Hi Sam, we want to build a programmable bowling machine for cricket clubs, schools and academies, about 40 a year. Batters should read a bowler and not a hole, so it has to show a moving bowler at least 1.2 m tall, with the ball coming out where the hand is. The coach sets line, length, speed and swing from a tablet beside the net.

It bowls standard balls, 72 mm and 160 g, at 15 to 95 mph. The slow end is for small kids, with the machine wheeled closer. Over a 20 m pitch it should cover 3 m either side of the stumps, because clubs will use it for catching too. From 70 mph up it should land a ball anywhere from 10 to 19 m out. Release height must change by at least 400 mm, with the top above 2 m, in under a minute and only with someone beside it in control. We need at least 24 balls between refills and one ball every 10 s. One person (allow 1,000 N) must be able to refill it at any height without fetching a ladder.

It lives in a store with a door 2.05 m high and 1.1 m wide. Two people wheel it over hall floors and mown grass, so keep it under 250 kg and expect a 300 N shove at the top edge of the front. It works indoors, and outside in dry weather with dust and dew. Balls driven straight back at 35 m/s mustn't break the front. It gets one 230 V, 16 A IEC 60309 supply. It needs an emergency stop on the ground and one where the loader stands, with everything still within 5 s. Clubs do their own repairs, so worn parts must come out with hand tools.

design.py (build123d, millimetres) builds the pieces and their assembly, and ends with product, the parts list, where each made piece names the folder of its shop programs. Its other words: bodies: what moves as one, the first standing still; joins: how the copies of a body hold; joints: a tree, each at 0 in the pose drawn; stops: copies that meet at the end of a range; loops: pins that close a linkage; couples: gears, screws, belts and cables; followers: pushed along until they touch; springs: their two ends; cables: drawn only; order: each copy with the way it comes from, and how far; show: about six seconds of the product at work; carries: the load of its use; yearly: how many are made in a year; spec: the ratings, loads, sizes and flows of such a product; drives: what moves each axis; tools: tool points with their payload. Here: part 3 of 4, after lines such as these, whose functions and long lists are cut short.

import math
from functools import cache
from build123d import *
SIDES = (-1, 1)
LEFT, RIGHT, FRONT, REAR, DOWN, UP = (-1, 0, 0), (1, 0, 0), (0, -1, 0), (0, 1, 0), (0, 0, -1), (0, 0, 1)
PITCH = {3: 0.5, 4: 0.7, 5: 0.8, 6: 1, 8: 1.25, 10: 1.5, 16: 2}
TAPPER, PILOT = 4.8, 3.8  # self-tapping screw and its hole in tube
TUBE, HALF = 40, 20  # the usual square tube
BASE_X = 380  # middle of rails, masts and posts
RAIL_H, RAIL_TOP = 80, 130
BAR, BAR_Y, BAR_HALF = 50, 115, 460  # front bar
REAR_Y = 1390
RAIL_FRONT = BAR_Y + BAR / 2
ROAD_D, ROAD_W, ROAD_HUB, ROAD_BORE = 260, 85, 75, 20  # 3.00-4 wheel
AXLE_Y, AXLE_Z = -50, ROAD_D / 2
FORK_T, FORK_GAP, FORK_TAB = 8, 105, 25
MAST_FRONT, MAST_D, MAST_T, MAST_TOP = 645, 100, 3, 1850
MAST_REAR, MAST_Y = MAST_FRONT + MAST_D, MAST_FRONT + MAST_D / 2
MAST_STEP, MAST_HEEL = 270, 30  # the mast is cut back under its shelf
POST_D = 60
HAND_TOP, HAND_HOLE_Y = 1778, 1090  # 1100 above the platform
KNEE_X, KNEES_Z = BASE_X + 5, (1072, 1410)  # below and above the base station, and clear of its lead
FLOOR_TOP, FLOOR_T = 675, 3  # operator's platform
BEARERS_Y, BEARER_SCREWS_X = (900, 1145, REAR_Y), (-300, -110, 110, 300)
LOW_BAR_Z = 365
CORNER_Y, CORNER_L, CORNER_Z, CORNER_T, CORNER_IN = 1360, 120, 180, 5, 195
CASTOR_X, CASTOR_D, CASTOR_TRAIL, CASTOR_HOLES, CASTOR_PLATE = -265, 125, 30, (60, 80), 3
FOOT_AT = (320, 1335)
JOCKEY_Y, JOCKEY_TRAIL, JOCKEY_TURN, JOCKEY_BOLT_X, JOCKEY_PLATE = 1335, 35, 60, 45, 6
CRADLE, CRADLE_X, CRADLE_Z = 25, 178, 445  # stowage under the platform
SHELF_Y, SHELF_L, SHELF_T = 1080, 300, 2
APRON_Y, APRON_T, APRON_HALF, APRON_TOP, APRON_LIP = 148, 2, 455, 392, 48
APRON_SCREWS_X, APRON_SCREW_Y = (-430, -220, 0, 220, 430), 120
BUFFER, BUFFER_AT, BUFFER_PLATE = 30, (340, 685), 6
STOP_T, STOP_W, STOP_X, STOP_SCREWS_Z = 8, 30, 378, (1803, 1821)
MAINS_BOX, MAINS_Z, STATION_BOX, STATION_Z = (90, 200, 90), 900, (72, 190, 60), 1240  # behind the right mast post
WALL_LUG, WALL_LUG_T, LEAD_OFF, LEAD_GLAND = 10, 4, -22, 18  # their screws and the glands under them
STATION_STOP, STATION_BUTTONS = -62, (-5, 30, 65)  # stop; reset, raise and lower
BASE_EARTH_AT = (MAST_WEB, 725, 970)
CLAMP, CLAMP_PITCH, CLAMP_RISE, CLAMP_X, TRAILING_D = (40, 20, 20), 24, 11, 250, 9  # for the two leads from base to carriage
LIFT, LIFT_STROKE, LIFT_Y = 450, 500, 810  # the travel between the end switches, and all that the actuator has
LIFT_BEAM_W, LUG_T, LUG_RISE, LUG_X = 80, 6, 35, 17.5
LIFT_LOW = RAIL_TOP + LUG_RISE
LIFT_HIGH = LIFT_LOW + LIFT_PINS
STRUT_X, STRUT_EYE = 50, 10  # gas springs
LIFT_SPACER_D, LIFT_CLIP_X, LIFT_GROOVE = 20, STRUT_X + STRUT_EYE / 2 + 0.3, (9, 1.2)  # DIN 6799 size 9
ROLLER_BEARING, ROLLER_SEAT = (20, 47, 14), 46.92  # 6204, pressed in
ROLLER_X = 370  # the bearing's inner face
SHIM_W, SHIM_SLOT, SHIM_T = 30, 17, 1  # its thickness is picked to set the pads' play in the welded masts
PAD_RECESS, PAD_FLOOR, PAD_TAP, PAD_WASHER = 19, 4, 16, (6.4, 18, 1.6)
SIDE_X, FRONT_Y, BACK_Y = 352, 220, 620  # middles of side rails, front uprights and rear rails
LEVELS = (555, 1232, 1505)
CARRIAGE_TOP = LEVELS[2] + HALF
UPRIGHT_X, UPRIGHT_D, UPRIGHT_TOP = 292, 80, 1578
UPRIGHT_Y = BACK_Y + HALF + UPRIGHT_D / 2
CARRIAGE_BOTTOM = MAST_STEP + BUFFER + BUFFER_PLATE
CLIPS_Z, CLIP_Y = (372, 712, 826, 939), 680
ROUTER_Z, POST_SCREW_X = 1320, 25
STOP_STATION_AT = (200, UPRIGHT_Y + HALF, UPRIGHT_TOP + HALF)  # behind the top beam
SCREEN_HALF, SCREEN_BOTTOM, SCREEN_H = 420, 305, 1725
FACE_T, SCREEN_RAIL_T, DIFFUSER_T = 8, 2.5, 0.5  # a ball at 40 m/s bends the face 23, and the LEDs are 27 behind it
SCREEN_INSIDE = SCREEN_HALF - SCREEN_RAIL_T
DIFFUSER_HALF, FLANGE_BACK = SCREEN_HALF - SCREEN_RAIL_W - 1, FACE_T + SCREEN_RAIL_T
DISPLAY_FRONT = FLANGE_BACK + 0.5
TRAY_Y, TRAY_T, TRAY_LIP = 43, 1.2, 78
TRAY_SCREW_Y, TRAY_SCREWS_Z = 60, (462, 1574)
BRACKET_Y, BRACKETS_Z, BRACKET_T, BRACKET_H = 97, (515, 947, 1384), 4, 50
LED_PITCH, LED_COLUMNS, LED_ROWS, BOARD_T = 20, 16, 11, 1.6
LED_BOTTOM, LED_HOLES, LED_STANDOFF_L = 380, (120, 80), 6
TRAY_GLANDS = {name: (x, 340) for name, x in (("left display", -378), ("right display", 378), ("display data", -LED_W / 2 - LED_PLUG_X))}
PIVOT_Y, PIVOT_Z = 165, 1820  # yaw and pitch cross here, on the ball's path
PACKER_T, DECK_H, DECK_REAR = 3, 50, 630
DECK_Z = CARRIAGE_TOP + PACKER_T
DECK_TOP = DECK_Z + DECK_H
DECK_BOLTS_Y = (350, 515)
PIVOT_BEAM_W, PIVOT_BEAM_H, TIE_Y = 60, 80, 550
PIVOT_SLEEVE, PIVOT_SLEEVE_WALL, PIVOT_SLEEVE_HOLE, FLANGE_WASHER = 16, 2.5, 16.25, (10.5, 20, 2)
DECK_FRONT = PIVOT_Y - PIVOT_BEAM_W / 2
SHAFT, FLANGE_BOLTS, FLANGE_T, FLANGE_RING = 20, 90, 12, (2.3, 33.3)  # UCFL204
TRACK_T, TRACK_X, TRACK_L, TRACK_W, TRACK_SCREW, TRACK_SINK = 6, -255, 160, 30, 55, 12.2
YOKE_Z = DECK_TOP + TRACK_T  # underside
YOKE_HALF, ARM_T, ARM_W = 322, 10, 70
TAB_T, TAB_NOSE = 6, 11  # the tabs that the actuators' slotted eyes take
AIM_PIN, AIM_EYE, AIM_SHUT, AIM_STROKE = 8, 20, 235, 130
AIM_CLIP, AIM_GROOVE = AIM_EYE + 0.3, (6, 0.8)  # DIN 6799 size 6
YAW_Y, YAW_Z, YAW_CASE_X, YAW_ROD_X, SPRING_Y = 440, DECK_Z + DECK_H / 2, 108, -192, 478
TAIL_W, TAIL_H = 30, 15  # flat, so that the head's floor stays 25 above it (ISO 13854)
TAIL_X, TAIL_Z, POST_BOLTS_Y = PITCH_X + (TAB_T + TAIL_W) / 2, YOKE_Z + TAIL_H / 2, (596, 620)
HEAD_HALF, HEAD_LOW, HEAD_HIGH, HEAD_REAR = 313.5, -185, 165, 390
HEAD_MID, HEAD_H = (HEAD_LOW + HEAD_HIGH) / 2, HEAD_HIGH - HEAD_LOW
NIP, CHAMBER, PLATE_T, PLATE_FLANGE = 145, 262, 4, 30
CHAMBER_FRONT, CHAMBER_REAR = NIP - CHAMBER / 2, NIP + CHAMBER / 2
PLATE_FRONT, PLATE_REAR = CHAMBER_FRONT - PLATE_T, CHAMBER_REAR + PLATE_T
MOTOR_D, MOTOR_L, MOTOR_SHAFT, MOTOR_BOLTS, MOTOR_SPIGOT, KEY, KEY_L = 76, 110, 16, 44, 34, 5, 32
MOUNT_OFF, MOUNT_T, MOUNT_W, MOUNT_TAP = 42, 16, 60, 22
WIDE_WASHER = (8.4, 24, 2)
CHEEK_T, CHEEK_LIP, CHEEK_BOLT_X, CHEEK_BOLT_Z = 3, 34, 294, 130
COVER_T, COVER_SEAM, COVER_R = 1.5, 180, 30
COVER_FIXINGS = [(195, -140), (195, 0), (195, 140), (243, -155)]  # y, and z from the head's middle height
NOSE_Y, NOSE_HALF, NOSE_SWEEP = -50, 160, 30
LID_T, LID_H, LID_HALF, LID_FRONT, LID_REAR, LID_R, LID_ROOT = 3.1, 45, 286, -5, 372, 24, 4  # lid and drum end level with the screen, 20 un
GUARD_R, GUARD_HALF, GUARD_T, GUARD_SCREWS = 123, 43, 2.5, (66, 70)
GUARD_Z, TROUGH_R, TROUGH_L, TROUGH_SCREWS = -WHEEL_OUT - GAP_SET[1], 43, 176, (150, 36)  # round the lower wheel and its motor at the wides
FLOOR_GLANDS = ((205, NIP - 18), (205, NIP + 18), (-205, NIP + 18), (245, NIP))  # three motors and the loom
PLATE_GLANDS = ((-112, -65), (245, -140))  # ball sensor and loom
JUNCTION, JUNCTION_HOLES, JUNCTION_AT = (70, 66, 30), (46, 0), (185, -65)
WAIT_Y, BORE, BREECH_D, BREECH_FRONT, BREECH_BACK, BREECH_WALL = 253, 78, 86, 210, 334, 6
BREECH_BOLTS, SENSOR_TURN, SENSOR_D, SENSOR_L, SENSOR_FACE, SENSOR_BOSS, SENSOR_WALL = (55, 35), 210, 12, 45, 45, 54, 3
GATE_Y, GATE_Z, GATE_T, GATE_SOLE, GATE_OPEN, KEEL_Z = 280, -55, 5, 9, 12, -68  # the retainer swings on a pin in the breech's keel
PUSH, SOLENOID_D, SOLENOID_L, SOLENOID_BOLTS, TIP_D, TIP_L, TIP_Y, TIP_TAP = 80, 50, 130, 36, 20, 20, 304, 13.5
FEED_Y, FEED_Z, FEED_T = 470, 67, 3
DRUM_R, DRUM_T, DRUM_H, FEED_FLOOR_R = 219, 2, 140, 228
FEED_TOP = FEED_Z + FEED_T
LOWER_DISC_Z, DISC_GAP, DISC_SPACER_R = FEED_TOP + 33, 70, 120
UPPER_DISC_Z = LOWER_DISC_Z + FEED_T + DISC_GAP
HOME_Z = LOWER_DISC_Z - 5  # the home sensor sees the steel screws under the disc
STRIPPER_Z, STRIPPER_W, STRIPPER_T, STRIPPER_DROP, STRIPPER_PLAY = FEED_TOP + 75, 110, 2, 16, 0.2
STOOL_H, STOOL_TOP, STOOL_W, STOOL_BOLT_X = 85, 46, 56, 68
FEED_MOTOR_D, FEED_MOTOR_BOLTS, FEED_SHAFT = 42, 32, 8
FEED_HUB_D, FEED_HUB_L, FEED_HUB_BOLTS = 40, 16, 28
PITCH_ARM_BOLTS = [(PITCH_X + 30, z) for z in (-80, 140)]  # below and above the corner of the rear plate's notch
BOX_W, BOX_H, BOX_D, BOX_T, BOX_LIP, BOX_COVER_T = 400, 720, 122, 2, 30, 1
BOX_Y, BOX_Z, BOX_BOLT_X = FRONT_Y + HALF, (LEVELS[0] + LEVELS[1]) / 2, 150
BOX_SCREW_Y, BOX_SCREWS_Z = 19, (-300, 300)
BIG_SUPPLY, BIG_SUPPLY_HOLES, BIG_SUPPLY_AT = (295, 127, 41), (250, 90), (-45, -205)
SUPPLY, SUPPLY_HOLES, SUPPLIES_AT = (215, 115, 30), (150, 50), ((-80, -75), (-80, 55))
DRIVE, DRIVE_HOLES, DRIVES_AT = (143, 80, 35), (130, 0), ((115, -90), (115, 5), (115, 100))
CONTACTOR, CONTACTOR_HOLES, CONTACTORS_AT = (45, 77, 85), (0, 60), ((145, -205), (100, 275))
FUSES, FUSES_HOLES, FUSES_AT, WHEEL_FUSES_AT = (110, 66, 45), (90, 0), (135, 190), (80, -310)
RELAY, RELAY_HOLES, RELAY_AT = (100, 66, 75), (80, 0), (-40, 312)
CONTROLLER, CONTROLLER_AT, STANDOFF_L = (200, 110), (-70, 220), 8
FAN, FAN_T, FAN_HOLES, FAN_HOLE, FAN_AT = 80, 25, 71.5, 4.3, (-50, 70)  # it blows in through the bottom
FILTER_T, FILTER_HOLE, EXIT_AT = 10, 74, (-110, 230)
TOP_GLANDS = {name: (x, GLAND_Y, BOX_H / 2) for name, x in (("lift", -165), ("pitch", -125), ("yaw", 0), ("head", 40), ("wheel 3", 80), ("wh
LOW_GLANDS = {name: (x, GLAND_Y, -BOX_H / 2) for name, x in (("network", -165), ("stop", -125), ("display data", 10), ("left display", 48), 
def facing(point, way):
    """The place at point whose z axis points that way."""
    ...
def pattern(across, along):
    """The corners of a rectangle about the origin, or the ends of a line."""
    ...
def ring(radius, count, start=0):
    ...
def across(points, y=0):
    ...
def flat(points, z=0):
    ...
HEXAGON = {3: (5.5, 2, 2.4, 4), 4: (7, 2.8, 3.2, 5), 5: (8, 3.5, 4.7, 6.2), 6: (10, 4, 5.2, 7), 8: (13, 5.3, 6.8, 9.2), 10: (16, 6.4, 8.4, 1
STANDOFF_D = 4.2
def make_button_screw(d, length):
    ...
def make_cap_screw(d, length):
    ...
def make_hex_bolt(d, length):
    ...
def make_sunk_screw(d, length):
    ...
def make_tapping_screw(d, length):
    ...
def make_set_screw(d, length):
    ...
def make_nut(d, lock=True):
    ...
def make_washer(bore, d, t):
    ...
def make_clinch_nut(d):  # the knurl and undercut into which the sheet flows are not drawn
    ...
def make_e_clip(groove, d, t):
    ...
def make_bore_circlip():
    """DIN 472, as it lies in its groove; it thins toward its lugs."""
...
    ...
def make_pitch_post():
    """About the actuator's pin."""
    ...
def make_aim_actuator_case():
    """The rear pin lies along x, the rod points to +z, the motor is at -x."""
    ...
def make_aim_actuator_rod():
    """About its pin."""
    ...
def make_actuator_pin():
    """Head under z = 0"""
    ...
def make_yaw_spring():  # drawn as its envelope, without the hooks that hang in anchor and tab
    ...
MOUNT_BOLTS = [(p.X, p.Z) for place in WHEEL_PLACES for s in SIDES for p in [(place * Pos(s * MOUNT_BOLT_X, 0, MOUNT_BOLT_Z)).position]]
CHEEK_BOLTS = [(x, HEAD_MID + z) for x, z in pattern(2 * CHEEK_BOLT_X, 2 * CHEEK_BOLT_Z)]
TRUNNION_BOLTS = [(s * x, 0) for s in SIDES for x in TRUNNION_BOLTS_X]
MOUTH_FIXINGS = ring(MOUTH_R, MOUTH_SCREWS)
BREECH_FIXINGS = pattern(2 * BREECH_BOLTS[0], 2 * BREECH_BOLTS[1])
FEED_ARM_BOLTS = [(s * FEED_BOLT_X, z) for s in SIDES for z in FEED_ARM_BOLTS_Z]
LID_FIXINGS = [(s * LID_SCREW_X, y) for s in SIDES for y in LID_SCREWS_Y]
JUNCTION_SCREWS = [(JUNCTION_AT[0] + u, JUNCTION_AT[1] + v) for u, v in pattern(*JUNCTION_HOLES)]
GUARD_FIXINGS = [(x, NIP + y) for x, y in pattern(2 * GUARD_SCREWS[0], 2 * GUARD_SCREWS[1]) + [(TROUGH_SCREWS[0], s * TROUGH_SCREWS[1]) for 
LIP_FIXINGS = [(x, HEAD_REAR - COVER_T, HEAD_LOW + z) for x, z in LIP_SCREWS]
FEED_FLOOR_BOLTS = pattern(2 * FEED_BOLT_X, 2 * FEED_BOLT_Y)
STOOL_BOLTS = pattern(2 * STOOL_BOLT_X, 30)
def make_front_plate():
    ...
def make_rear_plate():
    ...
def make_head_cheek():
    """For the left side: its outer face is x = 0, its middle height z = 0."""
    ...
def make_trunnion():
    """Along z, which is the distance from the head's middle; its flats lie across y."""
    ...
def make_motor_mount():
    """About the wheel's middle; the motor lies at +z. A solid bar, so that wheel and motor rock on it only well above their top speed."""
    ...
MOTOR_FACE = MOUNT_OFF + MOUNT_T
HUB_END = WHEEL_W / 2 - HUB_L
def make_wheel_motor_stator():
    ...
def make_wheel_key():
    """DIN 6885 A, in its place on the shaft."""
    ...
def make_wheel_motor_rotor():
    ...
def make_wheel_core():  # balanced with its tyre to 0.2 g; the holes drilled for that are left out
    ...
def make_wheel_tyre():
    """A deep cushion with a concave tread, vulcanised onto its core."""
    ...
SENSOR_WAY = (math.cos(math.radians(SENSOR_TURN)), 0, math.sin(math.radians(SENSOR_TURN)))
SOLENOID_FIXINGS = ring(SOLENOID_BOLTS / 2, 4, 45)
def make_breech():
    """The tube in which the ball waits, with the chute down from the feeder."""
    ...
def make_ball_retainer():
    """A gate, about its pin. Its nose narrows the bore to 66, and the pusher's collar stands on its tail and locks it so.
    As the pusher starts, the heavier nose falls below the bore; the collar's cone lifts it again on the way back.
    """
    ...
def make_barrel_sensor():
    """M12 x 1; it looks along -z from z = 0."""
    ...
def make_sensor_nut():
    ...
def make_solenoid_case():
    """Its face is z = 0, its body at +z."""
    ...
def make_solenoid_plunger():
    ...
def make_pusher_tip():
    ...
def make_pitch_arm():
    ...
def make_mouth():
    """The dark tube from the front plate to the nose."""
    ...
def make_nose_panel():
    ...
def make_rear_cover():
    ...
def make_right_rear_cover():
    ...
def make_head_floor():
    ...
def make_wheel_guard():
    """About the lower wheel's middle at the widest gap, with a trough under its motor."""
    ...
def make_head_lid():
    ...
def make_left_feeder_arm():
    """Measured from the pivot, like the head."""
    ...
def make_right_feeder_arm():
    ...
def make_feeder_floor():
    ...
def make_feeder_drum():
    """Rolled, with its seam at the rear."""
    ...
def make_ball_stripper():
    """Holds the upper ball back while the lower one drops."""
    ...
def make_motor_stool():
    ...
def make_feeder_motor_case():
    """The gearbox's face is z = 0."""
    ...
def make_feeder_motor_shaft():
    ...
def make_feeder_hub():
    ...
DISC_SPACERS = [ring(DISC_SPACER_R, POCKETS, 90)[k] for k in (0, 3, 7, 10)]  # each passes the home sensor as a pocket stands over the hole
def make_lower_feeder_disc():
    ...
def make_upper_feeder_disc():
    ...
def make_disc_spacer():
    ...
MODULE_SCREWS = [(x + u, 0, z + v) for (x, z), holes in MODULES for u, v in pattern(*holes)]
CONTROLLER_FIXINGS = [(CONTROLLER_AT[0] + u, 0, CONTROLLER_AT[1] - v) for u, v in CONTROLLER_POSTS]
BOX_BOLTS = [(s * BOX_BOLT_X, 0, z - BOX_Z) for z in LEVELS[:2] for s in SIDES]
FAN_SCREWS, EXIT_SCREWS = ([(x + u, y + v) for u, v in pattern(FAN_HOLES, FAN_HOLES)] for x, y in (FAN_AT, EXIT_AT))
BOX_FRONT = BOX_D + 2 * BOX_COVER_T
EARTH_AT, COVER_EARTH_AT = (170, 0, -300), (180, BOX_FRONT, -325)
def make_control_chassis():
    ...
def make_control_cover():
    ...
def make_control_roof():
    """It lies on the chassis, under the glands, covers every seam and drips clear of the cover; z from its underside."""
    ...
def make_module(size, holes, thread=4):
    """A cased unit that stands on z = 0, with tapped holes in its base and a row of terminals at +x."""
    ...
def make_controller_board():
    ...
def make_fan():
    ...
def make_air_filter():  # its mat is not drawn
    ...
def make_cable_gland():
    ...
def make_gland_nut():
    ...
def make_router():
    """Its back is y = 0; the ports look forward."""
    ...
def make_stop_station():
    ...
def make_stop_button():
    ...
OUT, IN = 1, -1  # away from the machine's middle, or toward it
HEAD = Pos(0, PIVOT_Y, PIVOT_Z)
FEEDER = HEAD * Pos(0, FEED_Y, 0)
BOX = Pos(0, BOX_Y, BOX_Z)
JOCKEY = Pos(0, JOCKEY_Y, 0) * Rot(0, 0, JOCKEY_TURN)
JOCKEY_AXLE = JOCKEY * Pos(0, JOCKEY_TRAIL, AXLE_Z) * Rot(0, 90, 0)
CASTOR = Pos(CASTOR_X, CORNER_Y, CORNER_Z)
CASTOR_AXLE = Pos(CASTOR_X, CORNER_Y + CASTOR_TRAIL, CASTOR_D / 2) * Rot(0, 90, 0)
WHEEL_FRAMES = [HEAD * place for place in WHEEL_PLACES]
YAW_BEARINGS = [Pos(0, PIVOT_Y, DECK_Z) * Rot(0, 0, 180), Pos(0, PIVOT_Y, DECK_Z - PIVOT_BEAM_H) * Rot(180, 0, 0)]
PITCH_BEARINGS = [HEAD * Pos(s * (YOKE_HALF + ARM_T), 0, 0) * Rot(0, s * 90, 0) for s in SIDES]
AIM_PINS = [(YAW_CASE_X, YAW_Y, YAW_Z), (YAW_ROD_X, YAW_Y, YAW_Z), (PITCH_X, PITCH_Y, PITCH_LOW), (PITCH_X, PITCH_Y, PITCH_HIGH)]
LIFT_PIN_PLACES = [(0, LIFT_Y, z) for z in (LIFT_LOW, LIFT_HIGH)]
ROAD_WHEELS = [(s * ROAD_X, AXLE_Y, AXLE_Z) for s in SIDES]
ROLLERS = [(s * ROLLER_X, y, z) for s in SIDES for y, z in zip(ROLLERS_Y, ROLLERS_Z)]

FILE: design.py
BUFFERS = [(s * BUFFER_AT[0], BUFFER_AT[1], MAST_STEP) for s in SIDES]
STOPS = [(s * STOP_X, MAST_Y, MAST_TOP) for s in SIDES]
CASTOR_BOLTS = [(CASTOR_X + x, CORNER_Y + y, CORNER_Z) for x, y in pattern(*CASTOR_HOLES)]
JOCKEY_BOLTS = [(s * JOCKEY_BOLT_X, REAR_Y, LOW_BAR_Z) for s in SIDES]
BRACKETS = [(s * SCREEN_INSIDE, BRACKET_Y, z) for s in SIDES for z in BRACKETS_Z]
TRAY_SCREWS = [(s * SCREEN_INSIDE, TRAY_SCREW_Y, z) for s in SIDES for z in TRAY_SCREWS_Z]
DECK_BOLTS = [(s * SIDE_X, y, DECK_TOP) for s in SIDES for y in DECK_BOLTS_Y]
SMALL_SLEEVES = [(x, FRONT_Y, BOX_Z + z) for x, _, z in BOX_BOLTS] + [(x + s * POST_SCREW_X, y, z) for x, y, z in ((0, LIFT_Y, ROUTER_Z), STOP_STATION_AT) for s in SIDES]
TRACK_SCREWS = [(TRACK_X + s * TRACK_SCREW, TIE_Y, DECK_TOP) for s in SIDES]
YAW_BOLTS = [(s * FLANGE_BOLTS / 2, PIVOT_Y, DECK_Z) for s in SIDES]
COVER_SCREWS = [(s * HEAD_HALF, y, HEAD_MID + z) for s in SIDES for y, z in COVER_FIXINGS]
BOX_SCREWS = [(s * BOX_W / 2, BOX_SCREW_Y, z) for s in SIDES for z in BOX_SCREWS_Z]
CLIPS = [(-UPRIGHT_X - HALF, CLIP_Y - 15, z) for z in CLIPS_Z]
POST_BOLTS = [(TAIL_X, y, TAIL_Z) for y in POST_BOLTS_Y]
GATE_PIN = (0, PIVOT_Y + GATE_Y, PIVOT_Z + GATE_Z)
MAINS_AT, STATION_AT = ((BASE_X, MAST_REAR + POST_D, z) for z in (MAINS_Z, STATION_Z))
CLAMPS = [Plane((CLAMP_X, BEARERS_Y[0] - HALF, FLOOR_TOP - HALF), RIGHT, FRONT).location, Plane((UPRIGHT_X - HALF, *CLIPS[0][1:]), REAR, LEFT).location]  # on the base and on the carriage


def fit(part, points, way, off=0, frame=Location()):
    """A copy at each point, with its z axis that way, moved along it by off."""
    ways = [(way * math.copysign(1, p[0]), 0, 0) if way in (OUT, IN) else way for p in points]
    return [frame * facing(p, w) * Pos(0, 0, off) * part for p, w in zip(points, ways)]


def on_wall(x, y, z):
    """For what stands on a wall that looks to the rear."""
    return Pos(x, y, z) * Rot(-90, 0, 0)


if __name__ == "__main__":
    button, cap, bolt, tapper, nut, clinch = make_button_screw, make_cap_screw, make_hex_bolt, make_tapping_screw, make_nut, make_clinch_nut
    lug, sensor = make_lift_lug(), make_barrel_sensor()
    assembly = Compound(children=[
        *fit(make_base_rail(), [(s * BASE_X, RAIL_FRONT, RAIL_TOP - RAIL_H / 2) for s in SIDES], UP),  # Base rail
        Pos(0, BAR_Y, RAIL_TOP - BAR / 2) * make_front_bar(),  # Front bar-1
        *fit(make_outer_fork_cheek(), [(s * (BAR_HALF + FORK_T / 2), AXLE_Y, AXLE_Z) for s in SIDES], UP),  # Outer fork cheek
        *fit(make_inner_fork_cheek(), [(s * (BAR_HALF - FORK_GAP - FORK_T / 2), AXLE_Y, AXLE_Z) for s in SIDES], UP),  # Inner fork cheek
        Pos(0, LIFT_Y, RAIL_TOP - HALF) * make_lift_beam(),  # Lift beam-1
        *[Pos(s * LUG_X, LIFT_Y, LIFT_LOW) * lug for s in SIDES],  # Lift lug
        Pos(-BASE_X, MAST_Y, 0) * make_left_mast(),  # Left mast-1
        Pos(BASE_X, MAST_Y, 0) * make_right_mast(),  # Right mast-1
        *fit(make_mast_post(), [(s * BASE_X, MAST_REAR + POST_D / 2, RAIL_TOP) for s in SIDES], UP),  # Mast post

        *[Pos(x, y, z - BUFFER_PLATE / 2) * Rot(0, 180 * (x > 0), 0) * make_buffer_shelf() for x, y, z in BUFFERS],  # Buffer shelf
        *fit(make_rear_post(), [(s * BASE_X, REAR_Y, RAIL_TOP - RAIL_H) for s in SIDES], UP),  # Rear post
        *fit(make_hand_rail(), [(s * BASE_X, MAST_REAR, HAND_TOP - HALF) for s in SIDES], UP),  # Hand rail
        *fit(make_knee_rail(), [(s * KNEE_X, MAST_REAR + POST_D, z) for s in SIDES for z in KNEES_Z], UP),  # Knee rail
        *fit(make_platform_rail(), [(s * BASE_X, MAST_REAR + POST_D, FLOOR_TOP - HALF) for s in SIDES], UP),  # Platform rail
        *fit(make_platform_bearer(), [(0, y, FLOOR_TOP - HALF) for y in BEARERS_Y], UP),  # Platform bearer
        Pos(0, REAR_Y, LOW_BAR_Z) * make_jockey_bar(),  # Jockey bar-1
        *fit(make_jockey_sleeve(), JOCKEY_BOLTS, REAR, -HALF),  # Jockey sleeve
        Pos(0, CORNER_Y, CORNER_Z) * make_castor_bracket(),  # Castor bracket-1
        Pos(0, CORNER_Y, CORNER_Z) * Rot(0, 0, 180) * make_foot_bracket(),  # Foot bracket-1
        *fit(make_cradle_hanger(), [(s * CRADLE_X, y, CRADLE_Z) for s in SIDES for y in BEARERS_Y[::2]], UP),  # Cradle hanger
        *fit(make_cradle_runner(), [(s * CRADLE_X, BEARERS_Y[1], CRADLE_Z - CRADLE / 2) for s in SIDES], UP),  # Cradle runner
        Pos(0, SHELF_Y, CRADLE_Z) * make_stowage_shelf(),  # Stowage shelf-1
        *fit(tapper(TAPPER, 13), [(x, SHELF_Y + y, CRADLE_Z) for x, y in pattern(2 * CRADLE_X, SHELF_L - 40)], UP, SHELF_T),  # Shelf screw
        Pos(0, BEARERS_Y[1], FLOOR_TOP) * make_platform(),  # Platform-1
        *fit(tapper(TAPPER, 13), [(x, y, FLOOR_TOP) for y in BEARERS_Y for x in BEARER_SCREWS_X], UP, FLOOR_T),  # Platform screw
        Pos(0, APRON_Y, RAIL_TOP) * make_apron(),  # Apron-1
        *fit(tapper(TAPPER, 13), [(x, APRON_SCREW_Y, RAIL_TOP) for x in APRON_SCREWS_X], UP, APRON_T),  # Apron screw
        *fit(make_road_axle(), ROAD_WHEELS, RIGHT, -FORK_GAP / 2),  # Road axle
        *[copy for way in (LEFT, RIGHT) for copy in fit(make_road_spacer(), ROAD_WHEELS, way, ROAD_HUB / 2)],  # Road spacer
        *fit(make_road_hub(), ROAD_WHEELS, RIGHT),  # Road wheel bearings
        *fit(make_road_rim(), ROAD_WHEELS, RIGHT),  # Road wheel rim
        *fit(make_road_tyre(), ROAD_WHEELS, RIGHT),  # Road wheel tyre
        *[copy for way in (LEFT, RIGHT) for copy in fit(button(10, 25), ROAD_WHEELS, way, FORK_GAP / 2 + FORK_T)],  # Axle screw
        CASTOR * make_castor_plate(),  # Castor plate-1
        CASTOR * make_castor_fork(),  # Castor fork-1
        CASTOR_AXLE * make_castor_wheel(),  # Castor wheel-1
        *fit(button(8, 20), CASTOR_BOLTS, UP, CORNER_T),  # Castor bolt
        *fit(nut(8), CASTOR_BOLTS, DOWN, CASTOR_PLATE),  # Castor nut
        Pos(*FOOT_AT, 0) * make_levelling_foot(),  # Levelling foot-1
        *[Pos(*FOOT_AT, z) * nut(16, False) for z in (CORNER_Z - HEXAGON[16][2], CORNER_Z + CORNER_T)],  # Foot nut
        Pos(0, JOCKEY_Y, 0) * make_jockey_tube(),  # Jockey tube-1
        JOCKEY * make_jockey_leg(),  # Jockey leg-1
        JOCKEY_AXLE * make_road_rim(),  # Jockey rim-1
        JOCKEY_AXLE * make_road_tyre(),  # Jockey tyre-1
        *fit(bolt(10, 60), JOCKEY_BOLTS, FRONT, HALF + JOCKEY_PLATE),  # Jockey bolt
        *fit(nut(10), JOCKEY_BOLTS, REAR, HALF),  # Jockey nut
        *fit(make_rubber_buffer(), BUFFERS, UP),  # Rubber buffer
        *fit(make_rubber_buffer(), STOPS, DOWN, STOP_T),  # Rubber buffer
        *fit(button(8, 16), BUFFERS, DOWN, BUFFER_PLATE),  # Buffer screw
        *fit(button(8, 16), STOPS, UP),  # Buffer screw
        *fit(make_mast_stop(), STOPS, UP),  # Mast stop
        *fit(button(6, 12), [(s * STOP_X, MAST_REAR, z) for s in SIDES for z in STOP_SCREWS_Z], REAR),  # Mast stop screw
        *fit(make_rear_upright(), [(s * UPRIGHT_X, UPRIGHT_Y, CARRIAGE_BOTTOM) for s in SIDES], UP),  # Rear upright
        *[Pos(s * UPRIGHT_X, UPRIGHT_Y, CARRIAGE_BOTTOM - BUFFER_PLATE / 2) * Rot(0, 180 * (s > 0), 0) * make_carriage_foot() for s in SIDES],  # Carriage foot
        *fit(make_front_upright(), [(s * SIDE_X, FRONT_Y, SCREEN_BOTTOM) for s in SIDES], UP),  # Front upright
        *[Pos(s * SIDE_X, (FRONT_Y + BACK_Y) / 2 + HALF, z) * Rot(0, 0, 180 * ((s > 0) == (z == LEVELS[0]))) * make_side_rail() for z in LEVELS[:2] for s in SIDES],  # Side rail
        *fit(make_deck_rail(), [(s * SIDE_X, FRONT_Y + HALF, LEVELS[2]) for s in SIDES], UP),  # Deck rail
        *fit(make_cross_rail(), [(0, BACK_Y, z) for z in LEVELS] + [(0, FRONT_Y, LEVELS[2])], UP),  # Cross rail
        *fit(make_box_rail(), [(0, FRONT_Y, z) for z in LEVELS[:2]], UP),  # Box rail
        Pos(0, UPRIGHT_Y + HALF, UPRIGHT_TOP + HALF) * make_top_beam(),  # Top beam-1
        *fit(make_post_arm(), [(0, BACK_Y + HALF, z) for z in LEVELS[1:]], UP),  # Post arm
        Pos(0, LIFT_Y, LIFT_HIGH + LUG_RISE) * make_push_post(),  # Push post-1
        *[Pos(s * LUG_X, LIFT_Y, LIFT_HIGH) * Rot(180, 0, 0) * lug for s in SIDES],  # Lift lug
        *[Pos(x, y, z) * Rot(0, 180 * (x > 0), 0) * make_screen_bracket() for x, y, z in BRACKETS],  # Screen bracket
        *fit(make_roller_sleeve(), ROLLERS, IN, ROLLER_X - UPRIGHT_X - HALF),  # Roller sleeve
        *fit(make_rail_sleeve(), DECK_BOLTS, DOWN, DECK_H + PACKER_T),  # Rail sleeve
        *fit(make_small_sleeve(), SMALL_SLEEVES, REAR, -HALF),  # Small sleeve
        *fit(make_roller_shim(), [(math.copysign(UPRIGHT_X + HALF + SHIM_T / 2, x), y, z) for x, y, z in ROLLERS], UP),  # Roller shim
        *fit(make_roller_axle(), ROLLERS, OUT, UPRIGHT_X + HALF + SHIM_T - ROLLER_X),  # Roller axle
        *fit(make_washer(17, 30, 3), ROLLERS, IN, ROLLER_X - UPRIGHT_X + HALF),  # Roller axle washer
        *fit(nut(16), ROLLERS, IN, ROLLER_X - UPRIGHT_X + HALF + 3),  # Roller axle nut
        *fit(make_ball_bearing_ring(False), ROLLERS, OUT),  # Roller bearing inner ring
        *fit(make_ball_bearing_ring(True), ROLLERS, OUT),  # Roller bearing outer ring
        *fit(make_guide_roller(), ROLLERS, OUT),  # Guide roller
        *fit(make_bore_circlip(), ROLLERS, OUT, ROLLER_BEARING[2] + 0.05),  # Roller circlip
        *fit(make_side_pad(), ROLLERS, OUT, ROLLER_BEARING[2]),  # Side pad
        *fit(make_washer(*PAD_WASHER), ROLLERS, OUT, ROLLER_BEARING[2] + PAD_FLOOR),  # Pad washer
        *fit(button(6, 16), ROLLERS, OUT, ROLLER_BEARING[2] + PAD_FLOOR + PAD_WASHER[2]),  # Pad screw
        *fit(make_cable_clip(), CLIPS, LEFT),  # Tie saddle
        *fit(tapper(TAPPER, 13), CLIPS, LEFT, 3),  # Saddle screw
        Pos(0, LIFT_Y, LIFT_LOW) * make_lift_actuator_case(),  # Lift actuator case-1
        Pos(0, LIFT_Y, LIFT_LOW) * make_lift_actuator_rod(),  # Lift actuator rod-1
        *fit(make_lift_pin(), LIFT_PIN_PLACES, RIGHT),  # Lift pin
        *[copy for way in (LEFT, RIGHT) for copy in fit(make_lift_spacer(), LIFT_PIN_PLACES, way, LUG_X + LUG_T / 2 + 0.15)],  # Lift spacer
        *fit(make_gas_spring_rod(), [(s * STRUT_X, LIFT_Y, LIFT_LOW) for s in SIDES], UP),  # Gas spring rod
        *fit(make_gas_spring_tube(), [(s * STRUT_X, LIFT_Y, LIFT_HIGH) for s in SIDES], UP),  # Gas spring tube
        *[Pos(p) * Rot(0, s * 90, 0) * Pos(0, 0, LIFT_CLIP_X + 0.05) * Rot(0, 0, 90) * make_e_clip(9, 18.5, 1.1) for s in SIDES for p in LIFT_PIN_PLACES],  # Lift pin clip
        make_face_sheet(),  # Face sheet-1
        make_left_screen_rail(),  # Left screen rail-1
        make_right_screen_rail(),  # Right screen rail-1
        Pos(0, FACE_T, 0) * make_diffuser(),  # Diffuser-1
        *fit(make_washer(*WIDE_WASHER), FACE_BOLTS, FRONT),  # Face washer
        *fit(button(8, 20), FACE_BOLTS, FRONT, WIDE_WASHER[2]),  # Face bolt
        *fit(clinch(8), FACE_BOLTS, REAR, FLANGE_BACK),  # Face nut
        make_display_tray(),  # Display tray-1
        *fit(make_washer(3, STANDOFF_D, LED_STANDOFF_L), LED_FIXINGS, FRONT, -LED_STANDOFF_L),  # Display standoff
        *[Plane(p, (math.copysign(1, p[0]), 0, 0), FRONT).location * make_led_board() for p in LED_BOARDS],  # LED board
        *fit(button(3, 6), LED_FIXINGS, FRONT, BOARD_T),  # LED board screw
        Pos(0, DISPLAY_FRONT, 0) * make_window_liner(),  # Window liner-1
        *fit(tapper(4.2, 16), LINER_FIXINGS, REAR),  # Liner screw
        *fit(make_cable_gland(), across(TRAY_GLANDS.values(), TRAY_Y), REAR, TRAY_T),  # Cable gland
        *fit(make_gland_nut(), across(TRAY_GLANDS.values(), TRAY_Y), FRONT),  # Gland nut
        *fit(clinch(6), TRAY_SCREWS, IN, TRAY_T),  # Tray nut
        *fit(button(6, 12), TRAY_SCREWS, OUT, SCREEN_RAIL_T),  # Tray screw
        *fit(button(8, 20), BRACKETS, OUT, SCREEN_RAIL_T),  # Screen bolt
        *fit(nut(8), BRACKETS, IN, BRACKET_T),  # Screen nut
        *fit(make_deck_packer(), [(s * SIDE_X, FRONT_Y - HALF, CARRIAGE_TOP) for s in SIDES], UP),  # Deck packer
        *fit(make_deck_side(), [(s * SIDE_X, DECK_FRONT, DECK_Z + DECK_H / 2) for s in SIDES], UP),  # Deck side
        Pos(0, PIVOT_Y, DECK_Z - PIVOT_BEAM_H / 2) * make_pivot_beam(),  # Pivot beam-1
        Pos(0, TIE_Y, DECK_Z + DECK_H / 2) * make_deck_tie(),  # Deck tie-1
        Pos(AIM_PINS[0]) * make_yaw_anchor(),  # Yaw anchor-1
        *fit(make_deck_sleeve(), DECK_BOLTS, DOWN),  # Deck sleeve
        *fit(make_track_sleeve(), TRACK_SCREWS, DOWN),  # Track sleeve
        *fit(make_pivot_sleeve(), YAW_BOLTS, DOWN),  # Pivot sleeve
        *fit(bolt(8, 110), DECK_BOLTS, UP),  # Deck bolt
        *fit(nut(8), DECK_BOLTS, DOWN, DECK_H + PACKER_T + TUBE),  # Deck nut
        Pos(TRACK_X, TIE_Y, DECK_TOP) * make_tail_track(),  # Tail track-1
        *fit(make_sunk_screw(5, 65), TRACK_SCREWS, UP, TRACK_T - 0.5),  # Track screw
        *fit(nut(5), TRACK_SCREWS, DOWN, DECK_H),  # Track nut
        *[place * make_flange_bearing_housing() for place in YAW_BEARINGS + PITCH_BEARINGS],  # Pivot bearing housing
        *[place * make_flange_bearing_ring() for place in YAW_BEARINGS + PITCH_BEARINGS],  # Pivot bearing inner ring
        *[place * on_wall(0, SHAFT / 2 + 6, 28.5) * make_set_screw(6, 6) for place in YAW_BEARINGS + PITCH_BEARINGS],  # Bearing set screw
        *[place * Pos(s * FLANGE_BOLTS / 2, 0, FLANGE_T) * make_washer(*FLANGE_WASHER) for place in YAW_BEARINGS + PITCH_BEARINGS for s in SIDES],  # Bearing washer
        *fit(bolt(10, 130), YAW_BOLTS, UP, FLANGE_T + FLANGE_WASHER[2]),  # Yaw bearing bolt
        *fit(nut(10), YAW_BOLTS, DOWN, PIVOT_BEAM_H + FLANGE_T + FLANGE_WASHER[2]),  # Yaw bearing nut
        *[place * Pos(s * FLANGE_BOLTS / 2, 0, FLANGE_T + FLANGE_WASHER[2]) * bolt(10, 25) for place in PITCH_BEARINGS for s in SIDES],  # Pitch bearing bolt
        Pos(0, PIVOT_Y, YOKE_Z + HALF) * make_yoke_bar(),  # Yoke bar-1
        Pos(0, PIVOT_Y, YOKE_Z) * make_yaw_shaft(),  # Yaw shaft-1
        *fit(make_yoke_arm(), [(s * (YOKE_HALF + ARM_T / 2), PIVOT_Y, PIVOT_Z) for s in SIDES], UP),  # Yoke arm
        Pos(TAIL_X, PIVOT_Y + HALF, TAIL_Z) * make_yoke_tail(),  # Yoke tail-1
        Pos(AIM_PINS[1]) * make_yaw_tab(),  # Yaw tab-1
        Pos(AIM_PINS[2]) * make_pitch_post(),  # Pitch post-1
        *fit(bolt(6, 45), POST_BOLTS, LEFT, TAIL_W / 2 + TAB_T),  # Pitch post bolt
        *fit(nut(6), POST_BOLTS, RIGHT, TAIL_W / 2),  # Pitch post nut
        Pos(AIM_PINS[0]) * Rot(0, -90, 0) * make_aim_actuator_case(),  # Aim actuator case-1
        Pos(AIM_PINS[1]) * Rot(0, -90, 0) * make_aim_actuator_rod(),  # Aim actuator rod-1
        Pos(AIM_PINS[2]) * make_aim_actuator_case(),  # Aim actuator case-2
        Pos(AIM_PINS[3]) * make_aim_actuator_rod(),  # Aim actuator rod-2
        *fit(make_actuator_pin(), AIM_PINS[:2], DOWN, -AIM_EYE / 2),  # Actuator pin
        *fit(make_actuator_pin(), AIM_PINS[2:] + [GATE_PIN], RIGHT, -AIM_EYE / 2),  # Actuator pin
        *[Pos(p) * turn * Pos(0, 0, AIM_CLIP - AIM_EYE / 2 + 0.05) * Rot(0, 0, -90) * make_e_clip(6, 12, 0.7) for p, turn in zip(AIM_PINS + [GATE_PIN], [Rot(0, 180, 0)] * 2 + [Rot(0, 90, 0)] * 3)],  # Actuator pin clip
        Pos(YAW_ROD_X + TAB_NOSE, SPRING_Y, YAW_Z) * Rot(0, 90, 0) * make_yaw_spring(),  # Yaw spring-1
        HEAD * Pos(0, PLATE_FRONT, 0) * make_front_plate(),  # Front plate-1
        HEAD * Pos(0, CHAMBER_REAR, 0) * make_rear_plate(),  # Rear plate-1
        *[HEAD * Pos(s * HEAD_HALF, 0, HEAD_MID) * Rot(0, 180 * (s > 0), 0) * make_head_cheek() for s in SIDES],  # Head cheek
        *fit(clinch(5), flat(LID_FIXINGS, HEAD_HIGH), DOWN, CHEEK_T, HEAD),  # Cheek clinch nut
        *fit(clinch(5), flat(LID_FIXINGS, HEAD_LOW), UP, CHEEK_T, HEAD),  # Cheek clinch nut
        *fit(clinch(5), COVER_SCREWS, IN, CHEEK_T, HEAD),  # Cheek clinch nut
        *fit(button(6, 16), across(CHEEK_BOLTS, PLATE_FRONT), FRONT, 0, HEAD),  # Cheek bolt
        *fit(button(6, 16), across(CHEEK_BOLTS, PLATE_REAR), REAR, 0, HEAD),  # Cheek bolt
        *fit(nut(6), across(CHEEK_BOLTS, CHAMBER_FRONT), REAR, CHEEK_T, HEAD),  # Cheek nut
        *fit(nut(6), across(CHEEK_BOLTS, CHAMBER_REAR), FRONT, CHEEK_T, HEAD),  # Cheek nut
        *[HEAD * Rot(0, s * 90, 0) * make_trunnion() for s in SIDES],  # Trunnion
        *fit(cap(8, 35), across(TRUNNION_BOLTS), FRONT, PLATE_FRONT, HEAD),  # Trunnion bolt
        *fit(nut(8), across(TRUNNION_BOLTS, CHAMBER_FRONT), REAR, 0, HEAD),  # Trunnion nut
        *[frame * make_motor_mount() for frame in WHEEL_FRAMES],  # Motor mount
        *[frame * make_wheel_motor_stator() for frame in WHEEL_FRAMES],  # Wheel motor stator
        *[frame * make_wheel_motor_rotor() for frame in WHEEL_FRAMES],  # Wheel motor rotor
        *[copy for frame in WHEEL_FRAMES for copy in fit(cap(6, 25), flat(pattern(MOTOR_BOLTS, MOTOR_BOLTS), MOUNT_OFF), DOWN, 0, frame)],  # Motor screw
        *[frame * make_wheel_key() for frame in WHEEL_FRAMES],  # Wheel key
        *[frame * make_wheel_core() for frame in WHEEL_FRAMES],  # Wheel core
        *[frame * make_wheel_tyre() for frame in WHEEL_FRAMES],  # Wheel tyre
        *[frame * facing((0, 0, HUB_END), DOWN) * make_washer(6.6, 22, 2) for frame in WHEEL_FRAMES],  # Wheel washer
        *[frame * facing((0, 0, HUB_END - 2), DOWN) * cap(6, 20) for frame in WHEEL_FRAMES],  # Wheel screw
        *fit(make_washer(*WIDE_WASHER), across(MOUNT_BOLTS, PLATE_FRONT), FRONT, 0, HEAD),  # Mount washer
        *fit(make_washer(*WIDE_WASHER), across(MOUNT_BOLTS, PLATE_REAR), REAR, 0, HEAD),  # Mount washer
        *fit(cap(8, 25), across(MOUNT_BOLTS, PLATE_FRONT), FRONT, WIDE_WASHER[2], HEAD),  # Mount bolt
        *fit(cap(8, 25), across(MOUNT_BOLTS, PLATE_REAR), REAR, WIDE_WASHER[2], HEAD),  # Mount bolt
        HEAD * make_breech(),  # Breech-1
        *fit(cap(5, 20), across(BREECH_FIXINGS, PLATE_REAR), REAR, BREECH_WALL, HEAD),  # Breech bolt
        *fit(nut(5), across(BREECH_FIXINGS, CHAMBER_REAR), FRONT, 0, HEAD),  # Breech nut
        Pos(GATE_PIN) * make_ball_retainer(),  # Ball retainer-1
        *fit(sensor, [(0, WAIT_Y, 0)], SENSOR_WAY, SENSOR_FACE, HEAD),  # Photo sensor
        *fit(sensor, [(0, DISC_SPACER_R, HOME_Z)], DOWN, 0, FEEDER),  # Home sensor
        *fit(make_sensor_nut(), [(0, WAIT_Y, 0)], SENSOR_WAY, SENSOR_BOSS, HEAD),  # Sensor nut
        *fit(make_sensor_nut(), [(0, DISC_SPACER_R, FEED_Z)], DOWN, 0, FEEDER),  # Sensor nut
        HEAD * Plane((0, WAIT_Y, 0), FRONT, SENSOR_WAY).offset(SENSOR_BOSS - SENSOR_WALL - 6).location * make_sensor_nut(),  # Sensor nut
        HEAD * on_wall(0, BREECH_BACK, 0) * make_solenoid_case(),  # Solenoid case-1
        HEAD * on_wall(0, BREECH_BACK, 0) * make_solenoid_plunger(),  # Solenoid plunger-1
        HEAD * on_wall(0, TIP_Y, 0) * make_pusher_tip(),  # Pusher tip-1
        *fit(cap(4, 12), across(SOLENOID_FIXINGS, BREECH_BACK), FRONT, BREECH_WALL, HEAD),  # Solenoid screw
        HEAD * make_pitch_arm(),  # Pitch arm-1
        *fit(cap(6, 20), across(PITCH_ARM_BOLTS, PLATE_REAR), REAR, TAB_T, HEAD),  # Pitch arm bolt
        *fit(nut(6), across(PITCH_ARM_BOLTS, CHAMBER_REAR), FRONT, 0, HEAD),  # Pitch arm nut
        HEAD * on_wall(JUNCTION_AT[0], PLATE_REAR, JUNCTION_AT[1]) * make_module(JUNCTION, JUNCTION_HOLES),  # Head terminal block-1
        *fit(button(4, 10), across(JUNCTION_SCREWS, CHAMBER_REAR), FRONT, 0, HEAD),  # Terminal block screw
        *fit(make_cable_gland(), across(PLATE_GLANDS, PLATE_REAR), REAR, 0, HEAD),  # Cable gland
        *fit(make_gland_nut(), across(PLATE_GLANDS, CHAMBER_REAR), FRONT, 0, HEAD),  # Gland nut
        HEAD * Pos(0, NOSE_Y, 0) * make_mouth(),  # Mouth-1
        HEAD * Pos(0, NOSE_Y, 0) * make_nose_panel(),  # Nose panel-1
        *fit(tapper(4.2, 16), across(MOUTH_FIXINGS[::2], CHAMBER_FRONT), REAR, 0, HEAD),  # Mouth screw
        *fit(tapper(4.2, 16), across(MOUTH_FIXINGS, NOSE_Y), FRONT, COVER_T, HEAD),  # Nose screw
        HEAD * make_rear_cover(),  # Rear cover-1
        HEAD * make_right_rear_cover(),  # Right rear cover-1
        *fit(button(5, 10), COVER_SCREWS, OUT, COVER_T, HEAD),  # Cover screw
        *fit(button(5, 10), LIP_FIXINGS, REAR, COVER_T, HEAD),  # Cover screw
        *fit(clinch(5), LIP_FIXINGS, FRONT, COVER_T, HEAD),  # Floor clinch nut
        HEAD * Pos(0, 0, HEAD_LOW) * make_head_floor(),  # Head floor-1
        *fit(button(5, 10), flat(LID_FIXINGS, HEAD_LOW), DOWN, COVER_T, HEAD),  # Floor screw
        *fit(make_cable_gland(), flat(FLOOR_GLANDS, HEAD_LOW), DOWN, COVER_T, HEAD),  # Cable gland
        *fit(make_gland_nut(), flat(FLOOR_GLANDS, HEAD_LOW), UP, 0, HEAD),  # Gland nut
        HEAD * Pos(0, NIP, GUARD_Z) * make_wheel_guard(),  # Wheel guard-1
        *fit(clinch(4), flat(GUARD_FIXINGS, HEAD_LOW), UP, 0, HEAD),  # Guard nut
        *fit(button(4, 8), flat(GUARD_FIXINGS, HEAD_LOW), DOWN, COVER_T + GUARD_T, HEAD),  # Guard screw
        HEAD * Pos(0, 0, HEAD_HIGH) * make_head_lid(),  # Head lid-1
        *fit(button(5, 10), flat(LID_FIXINGS, HEAD_HIGH), UP, LID_T, HEAD),  # Lid screw
        HEAD * make_left_feeder_arm(),  # Left feeder arm-1
        HEAD * make_right_feeder_arm(),  # Right feeder arm-1
        *fit(button(6, 16), across(FEED_ARM_BOLTS, PLATE_REAR), REAR, FEED_T, HEAD),  # Feeder arm bolt
        *fit(nut(6), across(FEED_ARM_BOLTS, CHAMBER_REAR), FRONT, 0, HEAD),  # Feeder arm nut
        FEEDER * Pos(0, 0, FEED_Z) * make_feeder_floor(),  # Feeder floor-1
        FEEDER * Pos(0, 0, FEED_TOP) * make_feeder_drum(),  # Feeder drum-1
        *fit(button(5, 16), flat(FEED_FLOOR_BOLTS, FEED_TOP), UP, 0, FEEDER),  # Feeder bolt
        *fit(nut(5), flat(FEED_FLOOR_BOLTS, FEED_Z), DOWN, FEED_T, FEEDER),  # Feeder nut
        FEEDER * Pos(0, 0, FEED_TOP) * make_motor_stool(),  # Motor stool-1

        *fit(button(5, 16), flat(STOOL_BOLTS, FEED_TOP), UP, FEED_T, FEEDER),  # Stool bolt
        *fit(nut(5), flat(STOOL_BOLTS, FEED_Z), DOWN, 0, FEEDER),  # Stool nut
        FEEDER * Pos(0, 0, FEED_TOP + STOOL_H - FEED_T) * make_feeder_motor_case(),  # Feeder motor case-1
        FEEDER * Pos(0, 0, FEED_TOP + STOOL_H - FEED_T) * make_feeder_motor_shaft(),  # Feeder motor shaft-1
        *fit(button(4, 10), flat(ring(FEED_MOTOR_BOLTS / 2, 4, 45), FEED_TOP + STOOL_H), UP, 0, FEEDER),  # Feeder motor screw
        FEEDER * Pos(0, 0, UPPER_DISC_Z - FEED_HUB_L) * make_feeder_hub(),  # Feeder hub-1
        *fit(make_set_screw(6, 16), [(FEED_SHAFT / 2 - 1, 0, UPPER_DISC_Z - FEED_HUB_L / 2)], RIGHT, 16, FEEDER),  # Hub set screw
        FEEDER * Pos(0, 0, LOWER_DISC_Z) * make_lower_feeder_disc(),  # Lower feeder disc-1
        FEEDER * Pos(0, 0, UPPER_DISC_Z) * make_upper_feeder_disc(),  # Upper feeder disc-1
        *fit(make_disc_spacer(), flat(DISC_SPACERS, LOWER_DISC_Z), UP, FEED_T, FEEDER),  # Disc spacer
        *fit(button(5, 12), flat(DISC_SPACERS, LOWER_DISC_Z), DOWN, 0, FEEDER),  # Disc screw
        *fit(button(5, 12), flat(DISC_SPACERS, UPPER_DISC_Z), UP, FEED_T, FEEDER),  # Disc screw
        *fit(button(4, 12), flat(ring(FEED_HUB_BOLTS / 2, 3, 60), UPPER_DISC_Z), UP, FEED_T, FEEDER),  # Hub screw
        FEEDER * Pos(0, 0, STRIPPER_Z) * make_ball_stripper(),  # Ball stripper-1
        *fit(button(5, 12), [(0, -DRUM_R, STRIPPER_Z - STRIPPER_DROP)], REAR, 0.04, FEEDER),  # Stripper screw
        *fit(nut(5), [(0, -DRUM_R, STRIPPER_Z - STRIPPER_DROP)], FRONT, DRUM_T + STRIPPER_T, FEEDER),  # Stripper nut
        BOX * make_control_chassis(),  # Control chassis-1
        *fit(clinch(4), BOX_SCREWS, IN, BOX_T, BOX),  # Chassis clinch nut
        *fit(make_washer(3, STANDOFF_D, STANDOFF_L), CONTROLLER_FIXINGS, REAR, 0, BOX),  # Controller standoff
        BOX * on_wall(CONTROLLER_AT[0], STANDOFF_L, CONTROLLER_AT[1]) * make_controller_board(),  # Controller board-1
        *fit(button(3, 6), CONTROLLER_FIXINGS, REAR, STANDOFF_L + BOARD_T, BOX),  # Controller screw
        BOX * on_wall(BIG_SUPPLY_AT[0], BOX_T, BIG_SUPPLY_AT[1]) * make_module(BIG_SUPPLY, BIG_SUPPLY_HOLES),  # Wheel supply-1
        BOX * on_wall(SUPPLIES_AT[0][0], BOX_T, SUPPLIES_AT[0][1]) * make_module(SUPPLY, SUPPLY_HOLES),  # Actuator supply-1
        BOX * on_wall(SUPPLIES_AT[1][0], BOX_T, SUPPLIES_AT[1][1]) * make_module(SUPPLY, SUPPLY_HOLES),  # Display supply-1
        *[BOX * on_wall(x, BOX_T, z) * make_module(DRIVE, DRIVE_HOLES) for x, z in DRIVES_AT],  # Wheel drive
        *[BOX * on_wall(x, BOX_T, z) * make_module(CONTACTOR, CONTACTOR_HOLES) for x, z in CONTACTORS_AT],  # Contactor
        BOX * on_wall(RELAY_AT[0], BOX_T, RELAY_AT[1]) * make_module(RELAY, RELAY_HOLES),  # Safety relay-1
        BOX * on_wall(WHEEL_FUSES_AT[0], BOX_T, WHEEL_FUSES_AT[1]) * make_module(FUSES, FUSES_HOLES),  # Wheel fuse block-1
        BOX * on_wall(FUSES_AT[0], BOX_T, FUSES_AT[1]) * make_module(FUSES, FUSES_HOLES),  # Fuse block-1
        *fit(button(4, 8), MODULE_SCREWS, FRONT, 0, BOX),  # Module screw
        *fit(button(4, 16), [EARTH_AT], FRONT, 0, BOX),  # Earth stud
        *fit(button(4, 16), [COVER_EARTH_AT], REAR, 0, BOX),  # Earth stud
        *fit(button(4, 16), [BASE_EARTH_AT], LEFT),  # Earth stud
        *fit(nut(4, False), [EARTH_AT], REAR, BOX_T, BOX),  # Stud nut
        *fit(nut(4, False), [COVER_EARTH_AT], FRONT, BOX_COVER_T, BOX),  # Stud nut
        *fit(nut(4, False), [BASE_EARTH_AT], RIGHT, MAST_T),  # Stud nut
        *fit(nut(4), [EARTH_AT], REAR, BOX_T + HEXAGON[4][2], BOX),  # Earth nut
        *fit(nut(4), [COVER_EARTH_AT], FRONT, BOX_COVER_T + HEXAGON[4][2], BOX),  # Earth nut
        *fit(nut(4), [BASE_EARTH_AT], RIGHT, MAST_T + HEXAGON[4][2]),  # Earth nut
        BOX * Pos(*FAN_AT, BOX_T - BOX_H / 2) * make_fan(),  # Fan-1
        BOX * Pos(*FAN_AT, -BOX_H / 2) * Rot(0, 180, 0) * make_air_filter(),  # Air filter-1
        BOX * on_wall(EXIT_AT[0], BOX_FRONT, EXIT_AT[1]) * make_air_filter(),  # Air filter-2
        *fit(cap(4, 45), flat(FAN_SCREWS, -BOX_H / 2), DOWN, FILTER_T, BOX),  # Fan screw
        *fit(cap(4, 20), across(EXIT_SCREWS, BOX_FRONT), REAR, FILTER_T, BOX),  # Filter screw
        *fit(nut(4), flat(FAN_SCREWS, -BOX_H / 2), UP, BOX_T + FAN_T, BOX),  # Filter nut
        *fit(nut(4), across(EXIT_SCREWS, BOX_FRONT), FRONT, BOX_COVER_T, BOX),  # Filter nut
        BOX * Pos(0, 0, BOX_H / 2) * make_control_roof(),  # Control roof-1
        *fit(make_cable_gland(), [*TOP_GLANDS.values()], UP, BOX_COVER_T, BOX),  # Cable gland
        *fit(make_cable_gland(), [*LOW_GLANDS.values()], DOWN, 0, BOX),  # Cable gland
        *fit(make_gland_nut(), [*TOP_GLANDS.values()], DOWN, BOX_T, BOX),  # Gland nut
        *fit(make_gland_nut(), [*LOW_GLANDS.values()], UP, BOX_T, BOX),  # Gland nut
        *fit(bolt(6, 55), BOX_BOLTS, FRONT, TUBE, BOX),  # Box bolt
        *fit(nut(6), BOX_BOLTS, REAR, BOX_T, BOX),  # Box nut
        BOX * make_control_cover(),  # Control cover-1
        *fit(button(4, 8), BOX_SCREWS, OUT, BOX_COVER_T, BOX),  # Box cover screw
        Pos(0, LIFT_Y - HALF, ROUTER_Z) * make_router(),  # Router-1
        *fit(cap(5, 50), [(s * POST_SCREW_X, LIFT_Y, ROUTER_Z) for s in SIDES], REAR, HALF),  # Post screw
        on_wall(*STOP_STATION_AT) * Pos(0, 0, HALF) * make_stop_station(),  # Stop station-1
        on_wall(*STOP_STATION_AT) * Pos(0, 0, HALF) * make_stop_button(),  # Stop button-1
        *fit(cap(5, 50), [(s * POST_SCREW_X, 0, 0) for s in SIDES], FRONT, HALF, Pos(STOP_STATION_AT)),  # Post screw
        on_wall(*MAINS_AT) * make_mains_inlet(),  # Mains inlet-1
        on_wall(*STATION_AT) * make_base_station(),  # Base station-1
        on_wall(*STATION_AT) * Pos(0, STATION_STOP, 0) * make_stop_button(),  # Base stop button-1
        *[on_wall(*STATION_AT) * Pos(0, y, STATION_BOX[2]) * make_station_button() for y in STATION_BUTTONS],  # Station button
        *fit(tapper(TAPPER, 13), WALL_SCREWS[:2], REAR, WALL_LUG_T),  # Inlet screw
        *fit(tapper(TAPPER, 13), WALL_SCREWS[2:], REAR, WALL_LUG_T),  # Station screw
        *[place * make_cable_clamp() for place in CLAMPS],  # Cable clamp
        *[place * Pos(0, 0, CLAMP[2]) * tapper(TAPPER, 32) for place in CLAMPS],  # Clamp screw
    ])


# ---------------------------------------------------------------- pieces

STEEL, SHEET_ALLOY, TURNED, ACETAL = "mild steel S235", "aluminium 5052-H32", "free-cutting steel 11SMnPb30", "acetal (POM)"
IVORY, CHARCOAL = "#dde5dc paint", "#2b2d33 paint"


def made(material, finish, *names, **more):
    return {name: {"folder": name.lower().replace(" ", "_"), "material": material, "finish": finish, **more} for name in names}


def stock(size, *names, **more):
    return {name: {"bought": size, **more} for name in names}


def unit(title, material, finish, grams, threads=(), **more):
    return {"bought": title, "material": material, "finish": finish, "grams": grams, **({"threads": list(threads)} if threads else {}), **more}


def thread(d, start, end, male=False, pitch=None):
    return {"male": male, "d": d, "pitch": pitch or PITCH[d], "from": list(start), "to": list(end)}


def tapped(d, points, z0, z1):
    return [thread(d, (x, y, z0), (x, y, z1)) for x, y in points]


def module(title, finish, grams, holes):
    return unit(title, "aluminium", finish, grams, tapped(4, pattern(*holes), 0, 8))


ROAD_WHEEL = "foam-filled wheel 3.00-4, 260 x 85, bore 20, ball bearings, 150 kg"
JOCKEY_WHEEL = "jockey wheel 48 mm with crank and bolt-on clamp, 260 x 85 tyre, 150 kg"
CASTOR_UNIT = "swivel castor with brake, plate 100 x 85, 125 x 37 polyurethane, 180 high, 200 kg"
LIFT_ACTUATOR = "electric linear actuator 24 V 3.5 A, 2000 N, 12 mm/s, stroke 500, self-locking, with adjustable end switches and Hall counter"
AIM_ACTUATOR = "electric linear actuator 24 V 2 A, 500 N, 16 mm/s, stroke 130, self-locking, with adjustable end switches and potentiometer"
GAS_SPRING = "gas spring with eyes 10/22, stroke 500, length 1140, 400 N"
PIVOT_BEARING = "two-bolt flange bearing, 204 insert with set screw, bore 20"
WHEEL_MOTOR = "brushless motor 48 V 500 W, 4500 rpm, 1.1 N m, Hall sensors, 16 mm keyed shaft, 6204 front bearing for 1.5 kN at the shaft's end"
SOLENOID = "tubular push solenoid 24 V 96 W at 10% duty, stroke 80, 30 N, with return spring"
FEEDER_MOTOR = "planetary gear motor 42 mm, 24 V 1.8 A, 100:1, 60 rpm, 5 N m, encoder"
STOP_STATION = "emergency stop station, 40 mm head, twist release, 2 NC, 6 A 24 V"
BASE_STATION = "control station with lugs: emergency stop, 40 mm head, twist release, 2 NC; reset, raise and lower buttons, 1 NO each; 6 A 24 V"
GLAND = "nylon dome gland M20 with lock nut, for cables of 6 to 12"

PIECES = {
    **made(STEEL, IVORY, "Base rail", "Front bar", "Outer fork cheek", "Inner fork cheek", "Lift beam", "Lift lug", "Left mast", "Right mast", "Mast post", "Buffer shelf", "Rear post", "Hand rail", "Knee rail", "Platform rail", "Platform bearer", "Jockey bar", "Castor bracket", "Foot bracket", "Cradle hanger", "Cradle runner"),
    **made(STEEL, IVORY, "Rear upright", "Carriage foot", "Front upright", "Side rail", "Deck rail", "Cross rail", "Box rail", "Top beam", "Post arm", "Push post", "Screen bracket", "Deck side", "Pivot beam", "Deck tie", "Yaw anchor", "Pitch post"),
    **made(STEEL, IVORY, "Jockey sleeve", "Roller sleeve", "Rail sleeve", "Small sleeve", "Deck sleeve", "Track sleeve", "Pivot sleeve"),
    **made(STEEL, CHARCOAL, "Yoke bar", "Yaw shaft", "Yoke arm", "Yoke tail", "Yaw tab", "Mast stop"),
    **made(SHEET_ALLOY, IVORY, "Stowage shelf", "Platform", "Left screen rail", "Right screen rail", "Display tray", "Head cheek", "Nose panel", "Rear cover", "Right rear cover", "Control chassis", "Control cover", "Control roof", "Feeder floor", "Feeder drum"),
    **made(SHEET_ALLOY, "#b9cbd6 paint", "Apron"),
    **made(SHEET_ALLOY, "aluminium", "Left feeder arm", "Right feeder arm", "Motor stool", "Lower feeder disc", "Upper feeder disc", "Ball stripper"),
    **made(SHEET_ALLOY, CHARCOAL, "Front plate", "Rear plate", "Pitch arm", "Head floor"),
    **made(TURNED, "zinc steel", "Road axle", "Road spacer", "Roller axle", "Lift pin", "Lift spacer", "Actuator pin", "Trunnion"),
    **made("aluminium 6061-T6", "aluminium", "Motor mount", "Feeder hub"),
    **made(ACETAL, "white plastic", "Guide roller", "Side pad", "Pusher tip"),
    **made("PTFE", "white plastic", "Tail track"),
    **made("PC", "clear", "Face sheet"),
    **made("PC", "#a9c6e6 plastic", "Diffuser"),
    **made("rubber EPDM", "black rubber", "Deck packer"),
    **made("PA12", "white plastic", "Window liner"),
    **made("PA12", "black plastic", "Breech", "Mouth", "Wheel guard"),
    **made("ABS", "#d5dcd6 plastic", "Head lid"),
    **made("aluminium A356", "aluminium", "Wheel core"),
    **made("rubber NR", "#d9a441 rubber", "Wheel tyre"),  # non-marking, 50 Shore A
    **made("stainless steel 304", "stainless steel", "Ball retainer"),
    **made("stainless steel 304", "steel", "Yaw spring"),
    **made("FR4", "black plastic", "LED board"),
    **made("FR4", "green plastic", "Controller board"),
    "Road wheel bearings": unit(ROAD_WHEEL, "bearing steel", "steel", 240),
    "Road wheel rim": unit(ROAD_WHEEL, "PP", "#3a3f55 plastic", 350),
    "Road wheel tyre": unit(ROAD_WHEEL, "rubber", "#9fb2bd plastic", 1300),
    "Jockey tube": unit(JOCKEY_WHEEL, "zinc steel", "zinc steel", 1700),
    "Jockey leg": unit(JOCKEY_WHEEL, "zinc steel", "zinc steel", 1600),
    "Jockey rim": unit(JOCKEY_WHEEL, "PP", "black plastic", 350),
    "Jockey tyre": unit(JOCKEY_WHEEL, "rubber", "black rubber", 1100),
    "Castor plate": unit(CASTOR_UNIT, "zinc steel", "zinc steel", 300),
    "Castor fork": unit(CASTOR_UNIT, "zinc steel", "zinc steel", 550),
    "Castor wheel": unit(CASTOR_UNIT, "rubber", "black rubber", 350),
    "Levelling foot": unit("levelling foot M16 x 180, base 70, 800 kg", "zinc steel", "zinc steel", 420, [thread(16, (0, 0, 32), (0, 0, 215), True)]),
    "Rubber buffer": unit("rubber bump stop 30 x 30 with M8 tapped plate", "rubber", "black rubber", 35, tapped(8, [(0, 0)], 0, 12)),
    "Tie saddle": unit("screw-on cable tie saddle 22 x 14", "PA6", "white plastic", 1),
    "Lift actuator case": unit(LIFT_ACTUATOR, "aluminium", "#8797b0 paint", 2100),
    "Lift actuator rod": unit(LIFT_ACTUATOR, "stainless steel", "chrome", 1100),
    "Gas spring rod": unit(GAS_SPRING, "steel", "chrome", 380),
    "Gas spring tube": unit(GAS_SPRING, "steel", "#5d6a86 paint", 520),
    "Aim actuator case": unit(AIM_ACTUATOR, "aluminium", "black paint", 850),
    "Aim actuator rod": unit(AIM_ACTUATOR, "stainless steel", "blackened steel", 280),
    "Pivot bearing housing": unit(PIVOT_BEARING, "cast iron", "dark grey paint", 388),
    "Pivot bearing inner ring": unit(PIVOT_BEARING, "bearing steel 100Cr6", "bright steel", 72, [thread(6, (0, SHAFT / 2, 28.5), (0, 14.1, 28.5))]),
    "Wheel motor stator": unit(WHEEL_MOTOR, "aluminium", "black paint", 1700, tapped(6, pattern(MOTOR_BOLTS, MOTOR_BOLTS), MOTOR_FACE, MOTOR_FACE + 14)),
    "Wheel motor rotor": unit(WHEEL_MOTOR, "steel", "bright steel", 900, tapped(6, [(0, 0)], HUB_END + 1, HUB_END + 21)),
    "Wheel key": unit("parallel key DIN6885 A 5 x 5 x 32, steel C45", "steel C45", "steel", 6),
    "Pad washer": unit("washer ISO7093 M6, 18 x 1.6", "zinc steel", "zinc steel", 3),
    "Mount washer": unit("washer ISO7093 M8, 24 x 2", "zinc steel", "zinc steel", 6),
    "Roller shim": unit("slotted shim 30 x 30 x 1, slot 17, from a set of 0.1 to 2", "stainless steel", "stainless steel", 4),
